**Product:** 20 mL glass crimp-top vial for headspace gas chromatography

**Who needs it and why**
- Analytical labs seal a liquid sample in the vial, heat it, and draw the gas above it through the closure.
- Most vials are used once. Some labs wash them and drain them upside down.

**Volume and cost**
- 2,000,000 a year, sold open in packs of 100
- Works cost: €0.15 each at most, packed

**Must fit**
- Crimp 20 neck finish: bead 20 ± 0.2 mm across and 3.6 ± 0.2 mm high, neck 16.5 mm at most, bore 12.6 ± 0.3 mm
- Caps (sold separately): 0.1 to 0.4 mm wider than the bead, 7.5 mm deep, either plain or opening at 3.1 bar
- Septum: 20 x 3 mm disc, needing an unbroken flat ring 1 mm wide
- Crimper jaws: 3 mm of straight neck below the bead, up to 200 N
- Samplers: rim 75.5 ± 0.5 mm above the pocket floor, pockets 23 to 24 mm wide

**Targets**
- Takes 15 mL of sample with at least 5 mL of gas above it
- Empty mass 17 g at most
- Plain cap, 15 mL sample: water to 100 °C, ethanol to 80 °C
- Oven to 180 °C with 10 mL of high-boiling sample
- Burst pressure at least 2.5 times the highest pressure in rated use
- If someone overheats ethanol by mistake, the pressure needs a safe way out
- Stands empty on a 10 degree slope

**Environment**
- Water, ethanol and common solvents; nothing may leach into the sample
- Lab freezer at -18 °C
- Open in an autoclave at 121 °C, then onto a cold, wet bench

## Design

**What the pressure allows**

The neck finish, rim height and pocket width are fixed. I am left mainly with the body, the shoulder, the base, the glass and the pressure rating. Pressure comes first, because it sets the wall.

With 15 mL of water at 120 °C, vapour gives about 2.0 bar and the squeezed, heated air about 1.6 bar. Less the atmosphere outside, that is 2.6 bar. I estimate the same for ethanol at 95 °C. A 3 bar working pressure therefore covers the plain-cap targets of 100 °C and 80 °C with room to spare.

Overheated ethanol is another matter. At 180 °C its vapour alone is about 18 bar above atmosphere. I could make the glass hold that, or let the closure release it. To hold 18 bar at the floor stress I accept below, the tube and floor must be 2.5 mm thick. A 60 mm length of that tube weighs 21 g, and the whole vial may weigh only 17 g. So relief belongs to the cap. I rate the vial at 3 bar and require the cap that opens at 3.1 bar in any oven able to pass 120 °C with water or 95 °C with ethanol, unless a separate cut-out stops it there, and for every other solvent. A rule that went by the intended temperature would miss the mistake itself: ethanol meant for 80 °C under a plain cap, in an oven that runs on to 180 °C, would have those 18 bar and no vent. Proof pressure is 9 bar.

**Which glass, and from what**

Soda-lime glass is cheaper, but it gives up alkali to the sample and it dislikes the wet bench. For a sudden 100 K drop at the surface, EαΔT/(1-ν) gives about 81 MPa in soda-lime and 26 MPa in borosilicate 3.3. I take about 50 MPa as the strength of sound glass, so I choose borosilicate.

The vial can be blown in a mould or formed from drawn tube. A mould leaves seams, an uneven wall and a heavy base, and its walls are rarely under 1.5 mm. Going from 1.2 to 1.5 mm adds about 2.5 g in the body alone, which takes the vial past 17 g. Tube brings an even wall and a clean inner surface, and a rotary machine suits two million a year. Tube also serves the cost limit, since most of the vial is left as bought and only the ends are worked.

**Body diameter and wall**

The simplest body is a straight tube at the bead's 20 mm. With a 1.2 mm wall its section inside is 243 mm², so even 74 mm of depth holds only 18 mL. The brief needs 20 mL. The body must be wider than the bead, and the 23 mm pocket is the ceiling. I take 22.5 mm tube. At a tolerance of ± 0.25 mm the largest still has 0.25 mm of play in the tightest pocket. The vial then holds about 21 mL to the brim.

The wall is 1.2 mm. Hoop stress is small: 0.3 MPa x 10.05 / 1.2 = 2.5 MPa at working pressure. The floor decides, as it is a flat plate.

**The floor and its corner**

The floor is closed in the flame, so I keep it at 1.2 mm like the tube. A thicker one would cool unevenly. Inside the heel I put a 2 mm radius, which leaves a flat plate of 8.05 mm radius. Held at its edge, it sees 0.75 x 0.3 x (8.05 / 1.2)² = 10 MPa at 3 bar and 30 MPa at 9 bar. With a 0.5 mm corner the plate grows to 9.55 mm radius and the stress at 9 bar to 43 MPa, before any concentration in the corner. A 1.0 mm wall and floor would bring it to about 46 MPa. Either leaves too little for scratches.

The outer heel radius is 2.5 mm, so the glass there is about 1.5 mm thick, and the round edge leads the vial into its pocket.

A fully round bottom would carry pressure better, but it cannot stand. A plain flat one rocks if its centre sags while soft. So I set the centre up by 0.6 mm on a raised pad, with 8 mm blends. The vial stands on a flat ring from about 14.5 to 17.5 mm diameter. The empty vial's centre of mass is about 38 mm up, so it tips at atan(8.75 / 38) = 13 degrees.

**Shoulder and neck**

The shoulder is a 45 degree cone whose line meets the body 62 mm up, with the same 1.2 mm wall. Inverted, it has no ledge to hold rinse water. It also leaves 3.7 mm of straight neck for the jaws. A 60 degree cone from the same height would leave less than 2 mm. Radii of 3.5 mm at the body and 3 mm at the neck blend the outside.

The neck is 16.2 mm outside, which leaves 0.3 mm below the limit for forming scatter. With the 12.6 mm bore its wall is 1.8 mm. That suits the process: the neck's section is 81 mm² and the tube's is 80 mm², so the glass simply gathers as it shrinks in. The bore is straight so that the forming plug pulls out.

**The bead and the seal**

The rim could be flat right across the 20 mm bead. With 0.5 mm edges, that would give the septum about 129 mm² to sit on. I bevel it at 40 degrees instead, from a 16.8 mm edge. The flat that remains is 1.2 mm wide and has 58 mm², so the same crimp force presses the rubber more than twice as hard. The bevel also guides the skirt down onto a 1.2 mm high cylindrical band, which centres the cap.

The bead's underside slopes at 30 degrees, and the skirt folds against it. At 3 bar the gas pushes on the septum out to the flat's inner edge, 14 mm across: 154 mm² x 0.3 MPa = 46 N. The straight part of the underside offers about 46 mm² in plan, so the gas adds about 1 MPa on average. The crimper's full 200 N, taken as all axial, gives 4.4 MPa, in compression, which glass takes easily.

The mouth has a 0.5 mm lead-in for pipette tips and needles. The edges of the flat and of the lead-in have 0.5 mm radii from the flame, so there is no grinding to pay for and no ground face to shed particles.

**From cane to pack**

The only bought stock is drawn borosilicate tube, 22.5 x 1.2 mm, in 1.5 m lengths. The spinning end is heated, and the shoulder, neck and bead are rolled round the plug. Burners then part the tube, the end closes, and the base is set on the pad. The rim is fire-polished, and the vial is annealed at about 560 °C. Cameras gauge length, bead and bore before packing. Nothing is joined, glued or coated. Caps and septa are the lab's purchase, so each pack of 100 is printed with the rule for the release cap and the plain-cap limits: 15 mL of sample at most, water to 120 °C, ethanol to 95 °C.

**Check against the brief**

- **Neck finish:** met. Bead 20 x 3.6 mm, neck 16.2 mm, bore 12.6 mm, flat seat 1.2 mm wide, straight neck 3.7 mm. The cap's depth suits it too: 7.5 - 3 - 3.6 leaves 0.9 mm of skirt to fold under the bead, and more once the septum is squeezed.
- **Sampler fit:** met. Height 75.5 mm, body 22.5 mm.
- **Capacity:** met. About 6 mL of gas remains above 15 mL.
- **Mass:** met, at 15.2 g.
- **Slope:** met, at 13 degrees.
- **Draining:** met, with no ledge inside.
- **Plain-cap temperatures:** met by estimate, 120 °C for water and 95 °C for ethanol, to be confirmed by test. This holds only in an oven that cannot pass those limits or has a separate cut-out there; an oven that can reach 180 °C without one needs the release cap even for water at 100 °C or ethanol at 80 °C.
- **Burst margin:** to be tested. Proof at 9 bar is 2.9 times the cap's 3.1 bar. I expect about 30 MPa at the inside of the heel, and the 50 MPa strength is itself an assumption that scratches will lower.
- **180 °C oven:** met for the glass, rated to 200 °C; to be tested with the septum, which may bear less. Above 10 mL, the heated and squeezed air gives about 0.8 bar over the atmosphere, so the sample's vapour may add about 2.2 bar within the 3 bar rating. Water and ethanol would open the release cap well before 180 °C, so only high-boiling samples can be run there.
- **Overheated ethanol:** to be tested under the release cap, which must vent fast enough. Under a plain cap the target is missed and the vial can burst. The rule on the pack keeps plain caps out of any oven able to pass the sample's limit, unless a separate cut-out stops it there, but it cannot protect a lab that ignores it. That miss stays open: the buyer must say whether the rule is enough or the vial is to be sold for release caps only. Before the vial goes on sale, the venting must be proved.
- **Solvents and freezer:** borosilicate suits both; leaching, and freezing with a watery sample inside, are to be tested.
- **Autoclave and wet bench:** to be tested.
- **Volume:** the rotary process suits two million a year.
- **Cost:** not costed. Tube, forming, rejects and packing must be priced against the €0.15 limit before release. Stock tube, the thin wall, the single piece and the unground rim all serve it.

design.py (build123d, millimetres) builds the pieces and their assembly, and ends with product, the parts list, where each made piece names the folder of its shop programs. Its other words: bodies: what moves as one, the first standing still; order: each copy with the way it comes from, and how far; yearly: how many are made in a year; spec: the ratings, loads, sizes and flows of such a product.

FILE: design.py
"""Crimp-top glass headspace vial, 20 mL, formed from borosilicate tube and sold open."""
from math import radians, tan

from build123d import *


# Body: the drawn tube
HEIGHT = 75.5
BODY_D = 22.5
WALL = 1.2

# Base: stands on a flat ring round a raised centre
HEEL_R = 2.5
FLOOR_R = 2  # inside the heel, where pressure bends the glass most
BASE_T = WALL  # parted in the flame, the floor is no thicker than the tube
PUNT_D = 13
PUNT_RISE = 0.6
PUNT_R = 8

# Shoulder
SHOULDER_Z = 62  # where its cone meets the body
SHOULDER_ANGLE = 45  # from the level
SHOULDER_R = 3.5
NECK_R = 3

# Crimp 20 neck (ND20) with a bevelled rim: takes a 20 mm crimp cap and septum
BEAD_D = 20
BEAD_H = 3.6
BEAD_R = 1
NECK_D = 16.2  # 16.5 at most, with the scatter of forming
BORE_D = 12.6  # the standard's
SEAT_D = 16.8  # outer edge of the flat on which the septum seals
BEVEL_ANGLE = 40
UNDER_ANGLE = 30  # the cap's skirt is folded against this slope
LEAD_IN = 0.5
EDGE_R = 0.5  # fire-polished edges


def rise(inner_d, outer_d, angle):
    """Height of a cone between two diameters."""
    return (outer_d - inner_d) / 2 * tan(radians(angle))


BEAD_Z = HEIGHT - BEAD_H
ROOM_D = BODY_D - 2 * WALL
ROOM_Z = SHOULDER_Z - WALL * tan(radians(SHOULDER_ANGLE / 2))

# The two faces of the wall, from the axis to the rim: (radius, height, corner radius)
OUTSIDE = [
    (0, PUNT_RISE),
    (PUNT_D / 4, PUNT_RISE, PUNT_R),
    (PUNT_D / 2, 0, PUNT_R),
    (BODY_D / 2, 0, HEEL_R),
    (BODY_D / 2, SHOULDER_Z, SHOULDER_R),
    (NECK_D / 2, SHOULDER_Z + rise(NECK_D, BODY_D, SHOULDER_ANGLE), NECK_R),
    (NECK_D / 2, BEAD_Z - rise(NECK_D, BEAD_D, UNDER_ANGLE), WALL),
    (BEAD_D / 2, BEAD_Z, BEAD_R),
    (BEAD_D / 2, HEIGHT - rise(SEAT_D, BEAD_D, BEVEL_ANGLE), BEAD_R),
    (SEAT_D / 2, HEIGHT, EDGE_R),
]
INSIDE = [
    (0, BASE_T + PUNT_RISE),
    (PUNT_D / 4, BASE_T + PUNT_RISE, PUNT_R),
    (PUNT_D / 2, BASE_T, PUNT_R),
    (ROOM_D / 2, BASE_T, FLOOR_R),
    (ROOM_D / 2, ROOM_Z, SHOULDER_R - WALL),
    (BORE_D / 2, ROOM_Z + rise(BORE_D, ROOM_D, SHOULDER_ANGLE), NECK_R + WALL),
    (BORE_D / 2, HEIGHT - LEAD_IN, EDGE_R),
    (BORE_D / 2 + LEAD_IN, HEIGHT, EDGE_R),
]


def make_vial():
    corners = OUTSIDE + INSIDE[::-1]
    with BuildPart() as vial:
        with BuildSketch(Plane.XZ) as section:
            Polygon(*[corner[:2] for corner in corners], align=None)
            for r, z, *radius in corners:
                if radius:
                    fillet(section.vertices().sort_by_distance((r, z, 0))[0], *radius)
        revolve(axis=Axis.Z)
    return vial.part


if __name__ == "__main__":
    assembly = Compound(children=[
        Location((0, 0, 0)) * make_vial(),  # Vial-1
    ])

EMPTY_N = 0.15  # weight of the glass
FILLED_N = 0.27  # with 10 mL of water and a closure
WORKING_BAR = 3  # once capped
VENT_BAR = 3.1  # where the cap's scores open
PROOF_BAR = 3 * WORKING_BAR
CAP = "crimp 20 pressure-release cap"
GRIP = [BODY_D / 2, 0, 2 * HEIGHT / 3]
MOUTH = [0, 0, HEIGHT]
BEAD = [BEAD_D / 2, 0, BEAD_Z]

product = {
    "name": "Crimp-top headspace vial, 20 mL",
    "yearly": 2000000,
    "pieces": {"Vial": {"folder": "vial", "material": "borosilicate glass 3.3", "finish": "clear"}},
    "bodies": {"vial": ["Vial-1"]},
    "order": [{"put": ["Vial-1"]}],
    "spec": {
        "size": [BODY_D, BODY_D, HEIGHT],
        "grams": 15.2,
        "mates": [["Vial-1", "crimp 20 neck"]],
        "wetted": ["Vial-1"],
        "meets": ["water", "ethanol", "solvents", "autoclave"],
        "range_c": [-20, 200],  # open, or under the pressure-release cap; the septum may bear less
        "bar": WORKING_BAR,
        "proof_bar": PROOF_BAR,
        # Three quarters full at most, vapour and trapped air reach 2.6 bar at these temperatures.
        # The pack is printed with these limits and with the rule for the relief cap.
        "plain_cap_max_c": {"water": 120, "ethanol": 95},
        "relief": {"by": CAP, "vents_bar": VENT_BAR,
                   "required": "when heated capped in an oven able to pass the sample's plain_cap_max_c, "
                               "unless a separate cut-out stops it there, or with any other solvent"},
        "loads": [{"in": "Vial-1", "bar": WORKING_BAR}, {"in": "Vial-1", "bar": PROOF_BAR}],
        # Cap, septum, rack and tools are separate articles; the forces that they cause are estimates.
        "acts": [
            {"act": "lift", "mate": "bench", "from": 0, "to": 50, "grip": "Vial-1", "at": GRIP,
             "by": ["weight"], "curve": [[0, 0], [1, EMPTY_N], [50, EMPTY_N]], "source": "worked"},
            {"act": "set into rack", "mate": "headspace vial rack", "from": 30, "to": 0, "grip": "Vial-1", "at": GRIP,
             "by": ["weight"], "curve": [[30, -EMPTY_N], [1, -EMPTY_N], [0, 0]], "source": "worked"},
            {"act": "place cap", "mate": CAP, "from": 4, "to": 0, "hold": "Vial-1", "at": MOUTH,
             "by": ["skirt sliding over the bead", "septum landing on the rim"],
             "curve": [[4, 0], [3, 0.2], [0.2, 0.2], [0, 2]], "source": "estimated"},
            {"act": "crimp cap, at the crimper's jaws", "mate": CAP, "from": 0, "to": 2, "hold": "Vial-1", "at": BEAD,
             "by": ["septum squeezed on the rim", "skirt folding under the bead"],
             "curve": [[0, 0], [0.6, 60], [1.6, 150], [2, 200]], "source": "estimated"},
            {"act": "twist test", "mate": CAP, "from": 0, "to": 2, "hold": "Vial-1", "at": BEAD,  # degrees, N mm
             "by": ["septum gripping the rim"], "curve": [[0, 0], [2, 100]], "source": "estimated"},
            {"act": "lower into sampler", "mate": "headspace sampler tray", "from": 40, "to": 0, "grip": "Vial-1", "at": GRIP,
             "by": ["weight"], "curve": [[40, -FILLED_N], [1, -FILLED_N], [0, 0]], "source": "worked"},
            {"act": "pierce septum", "mate": "sampling needle", "from": 0, "to": 20, "hold": "Vial-1", "at": MOUTH,
             "by": ["septum tearing, then rubbing on the needle"],
             "curve": [[0, 0], [3, 10], [4, 3], [20, 3]], "source": "estimated"},
            {"act": "decap, at the decapper's jaws", "mate": CAP, "from": 0, "to": 5, "hold": "Vial-1", "at": BEAD,
             "by": ["skirt unfolding over the bead"],
             "curve": [[0, 0], [1, 120], [2.5, 30], [5, 0]], "source": "estimated"},
        ],
    },
}
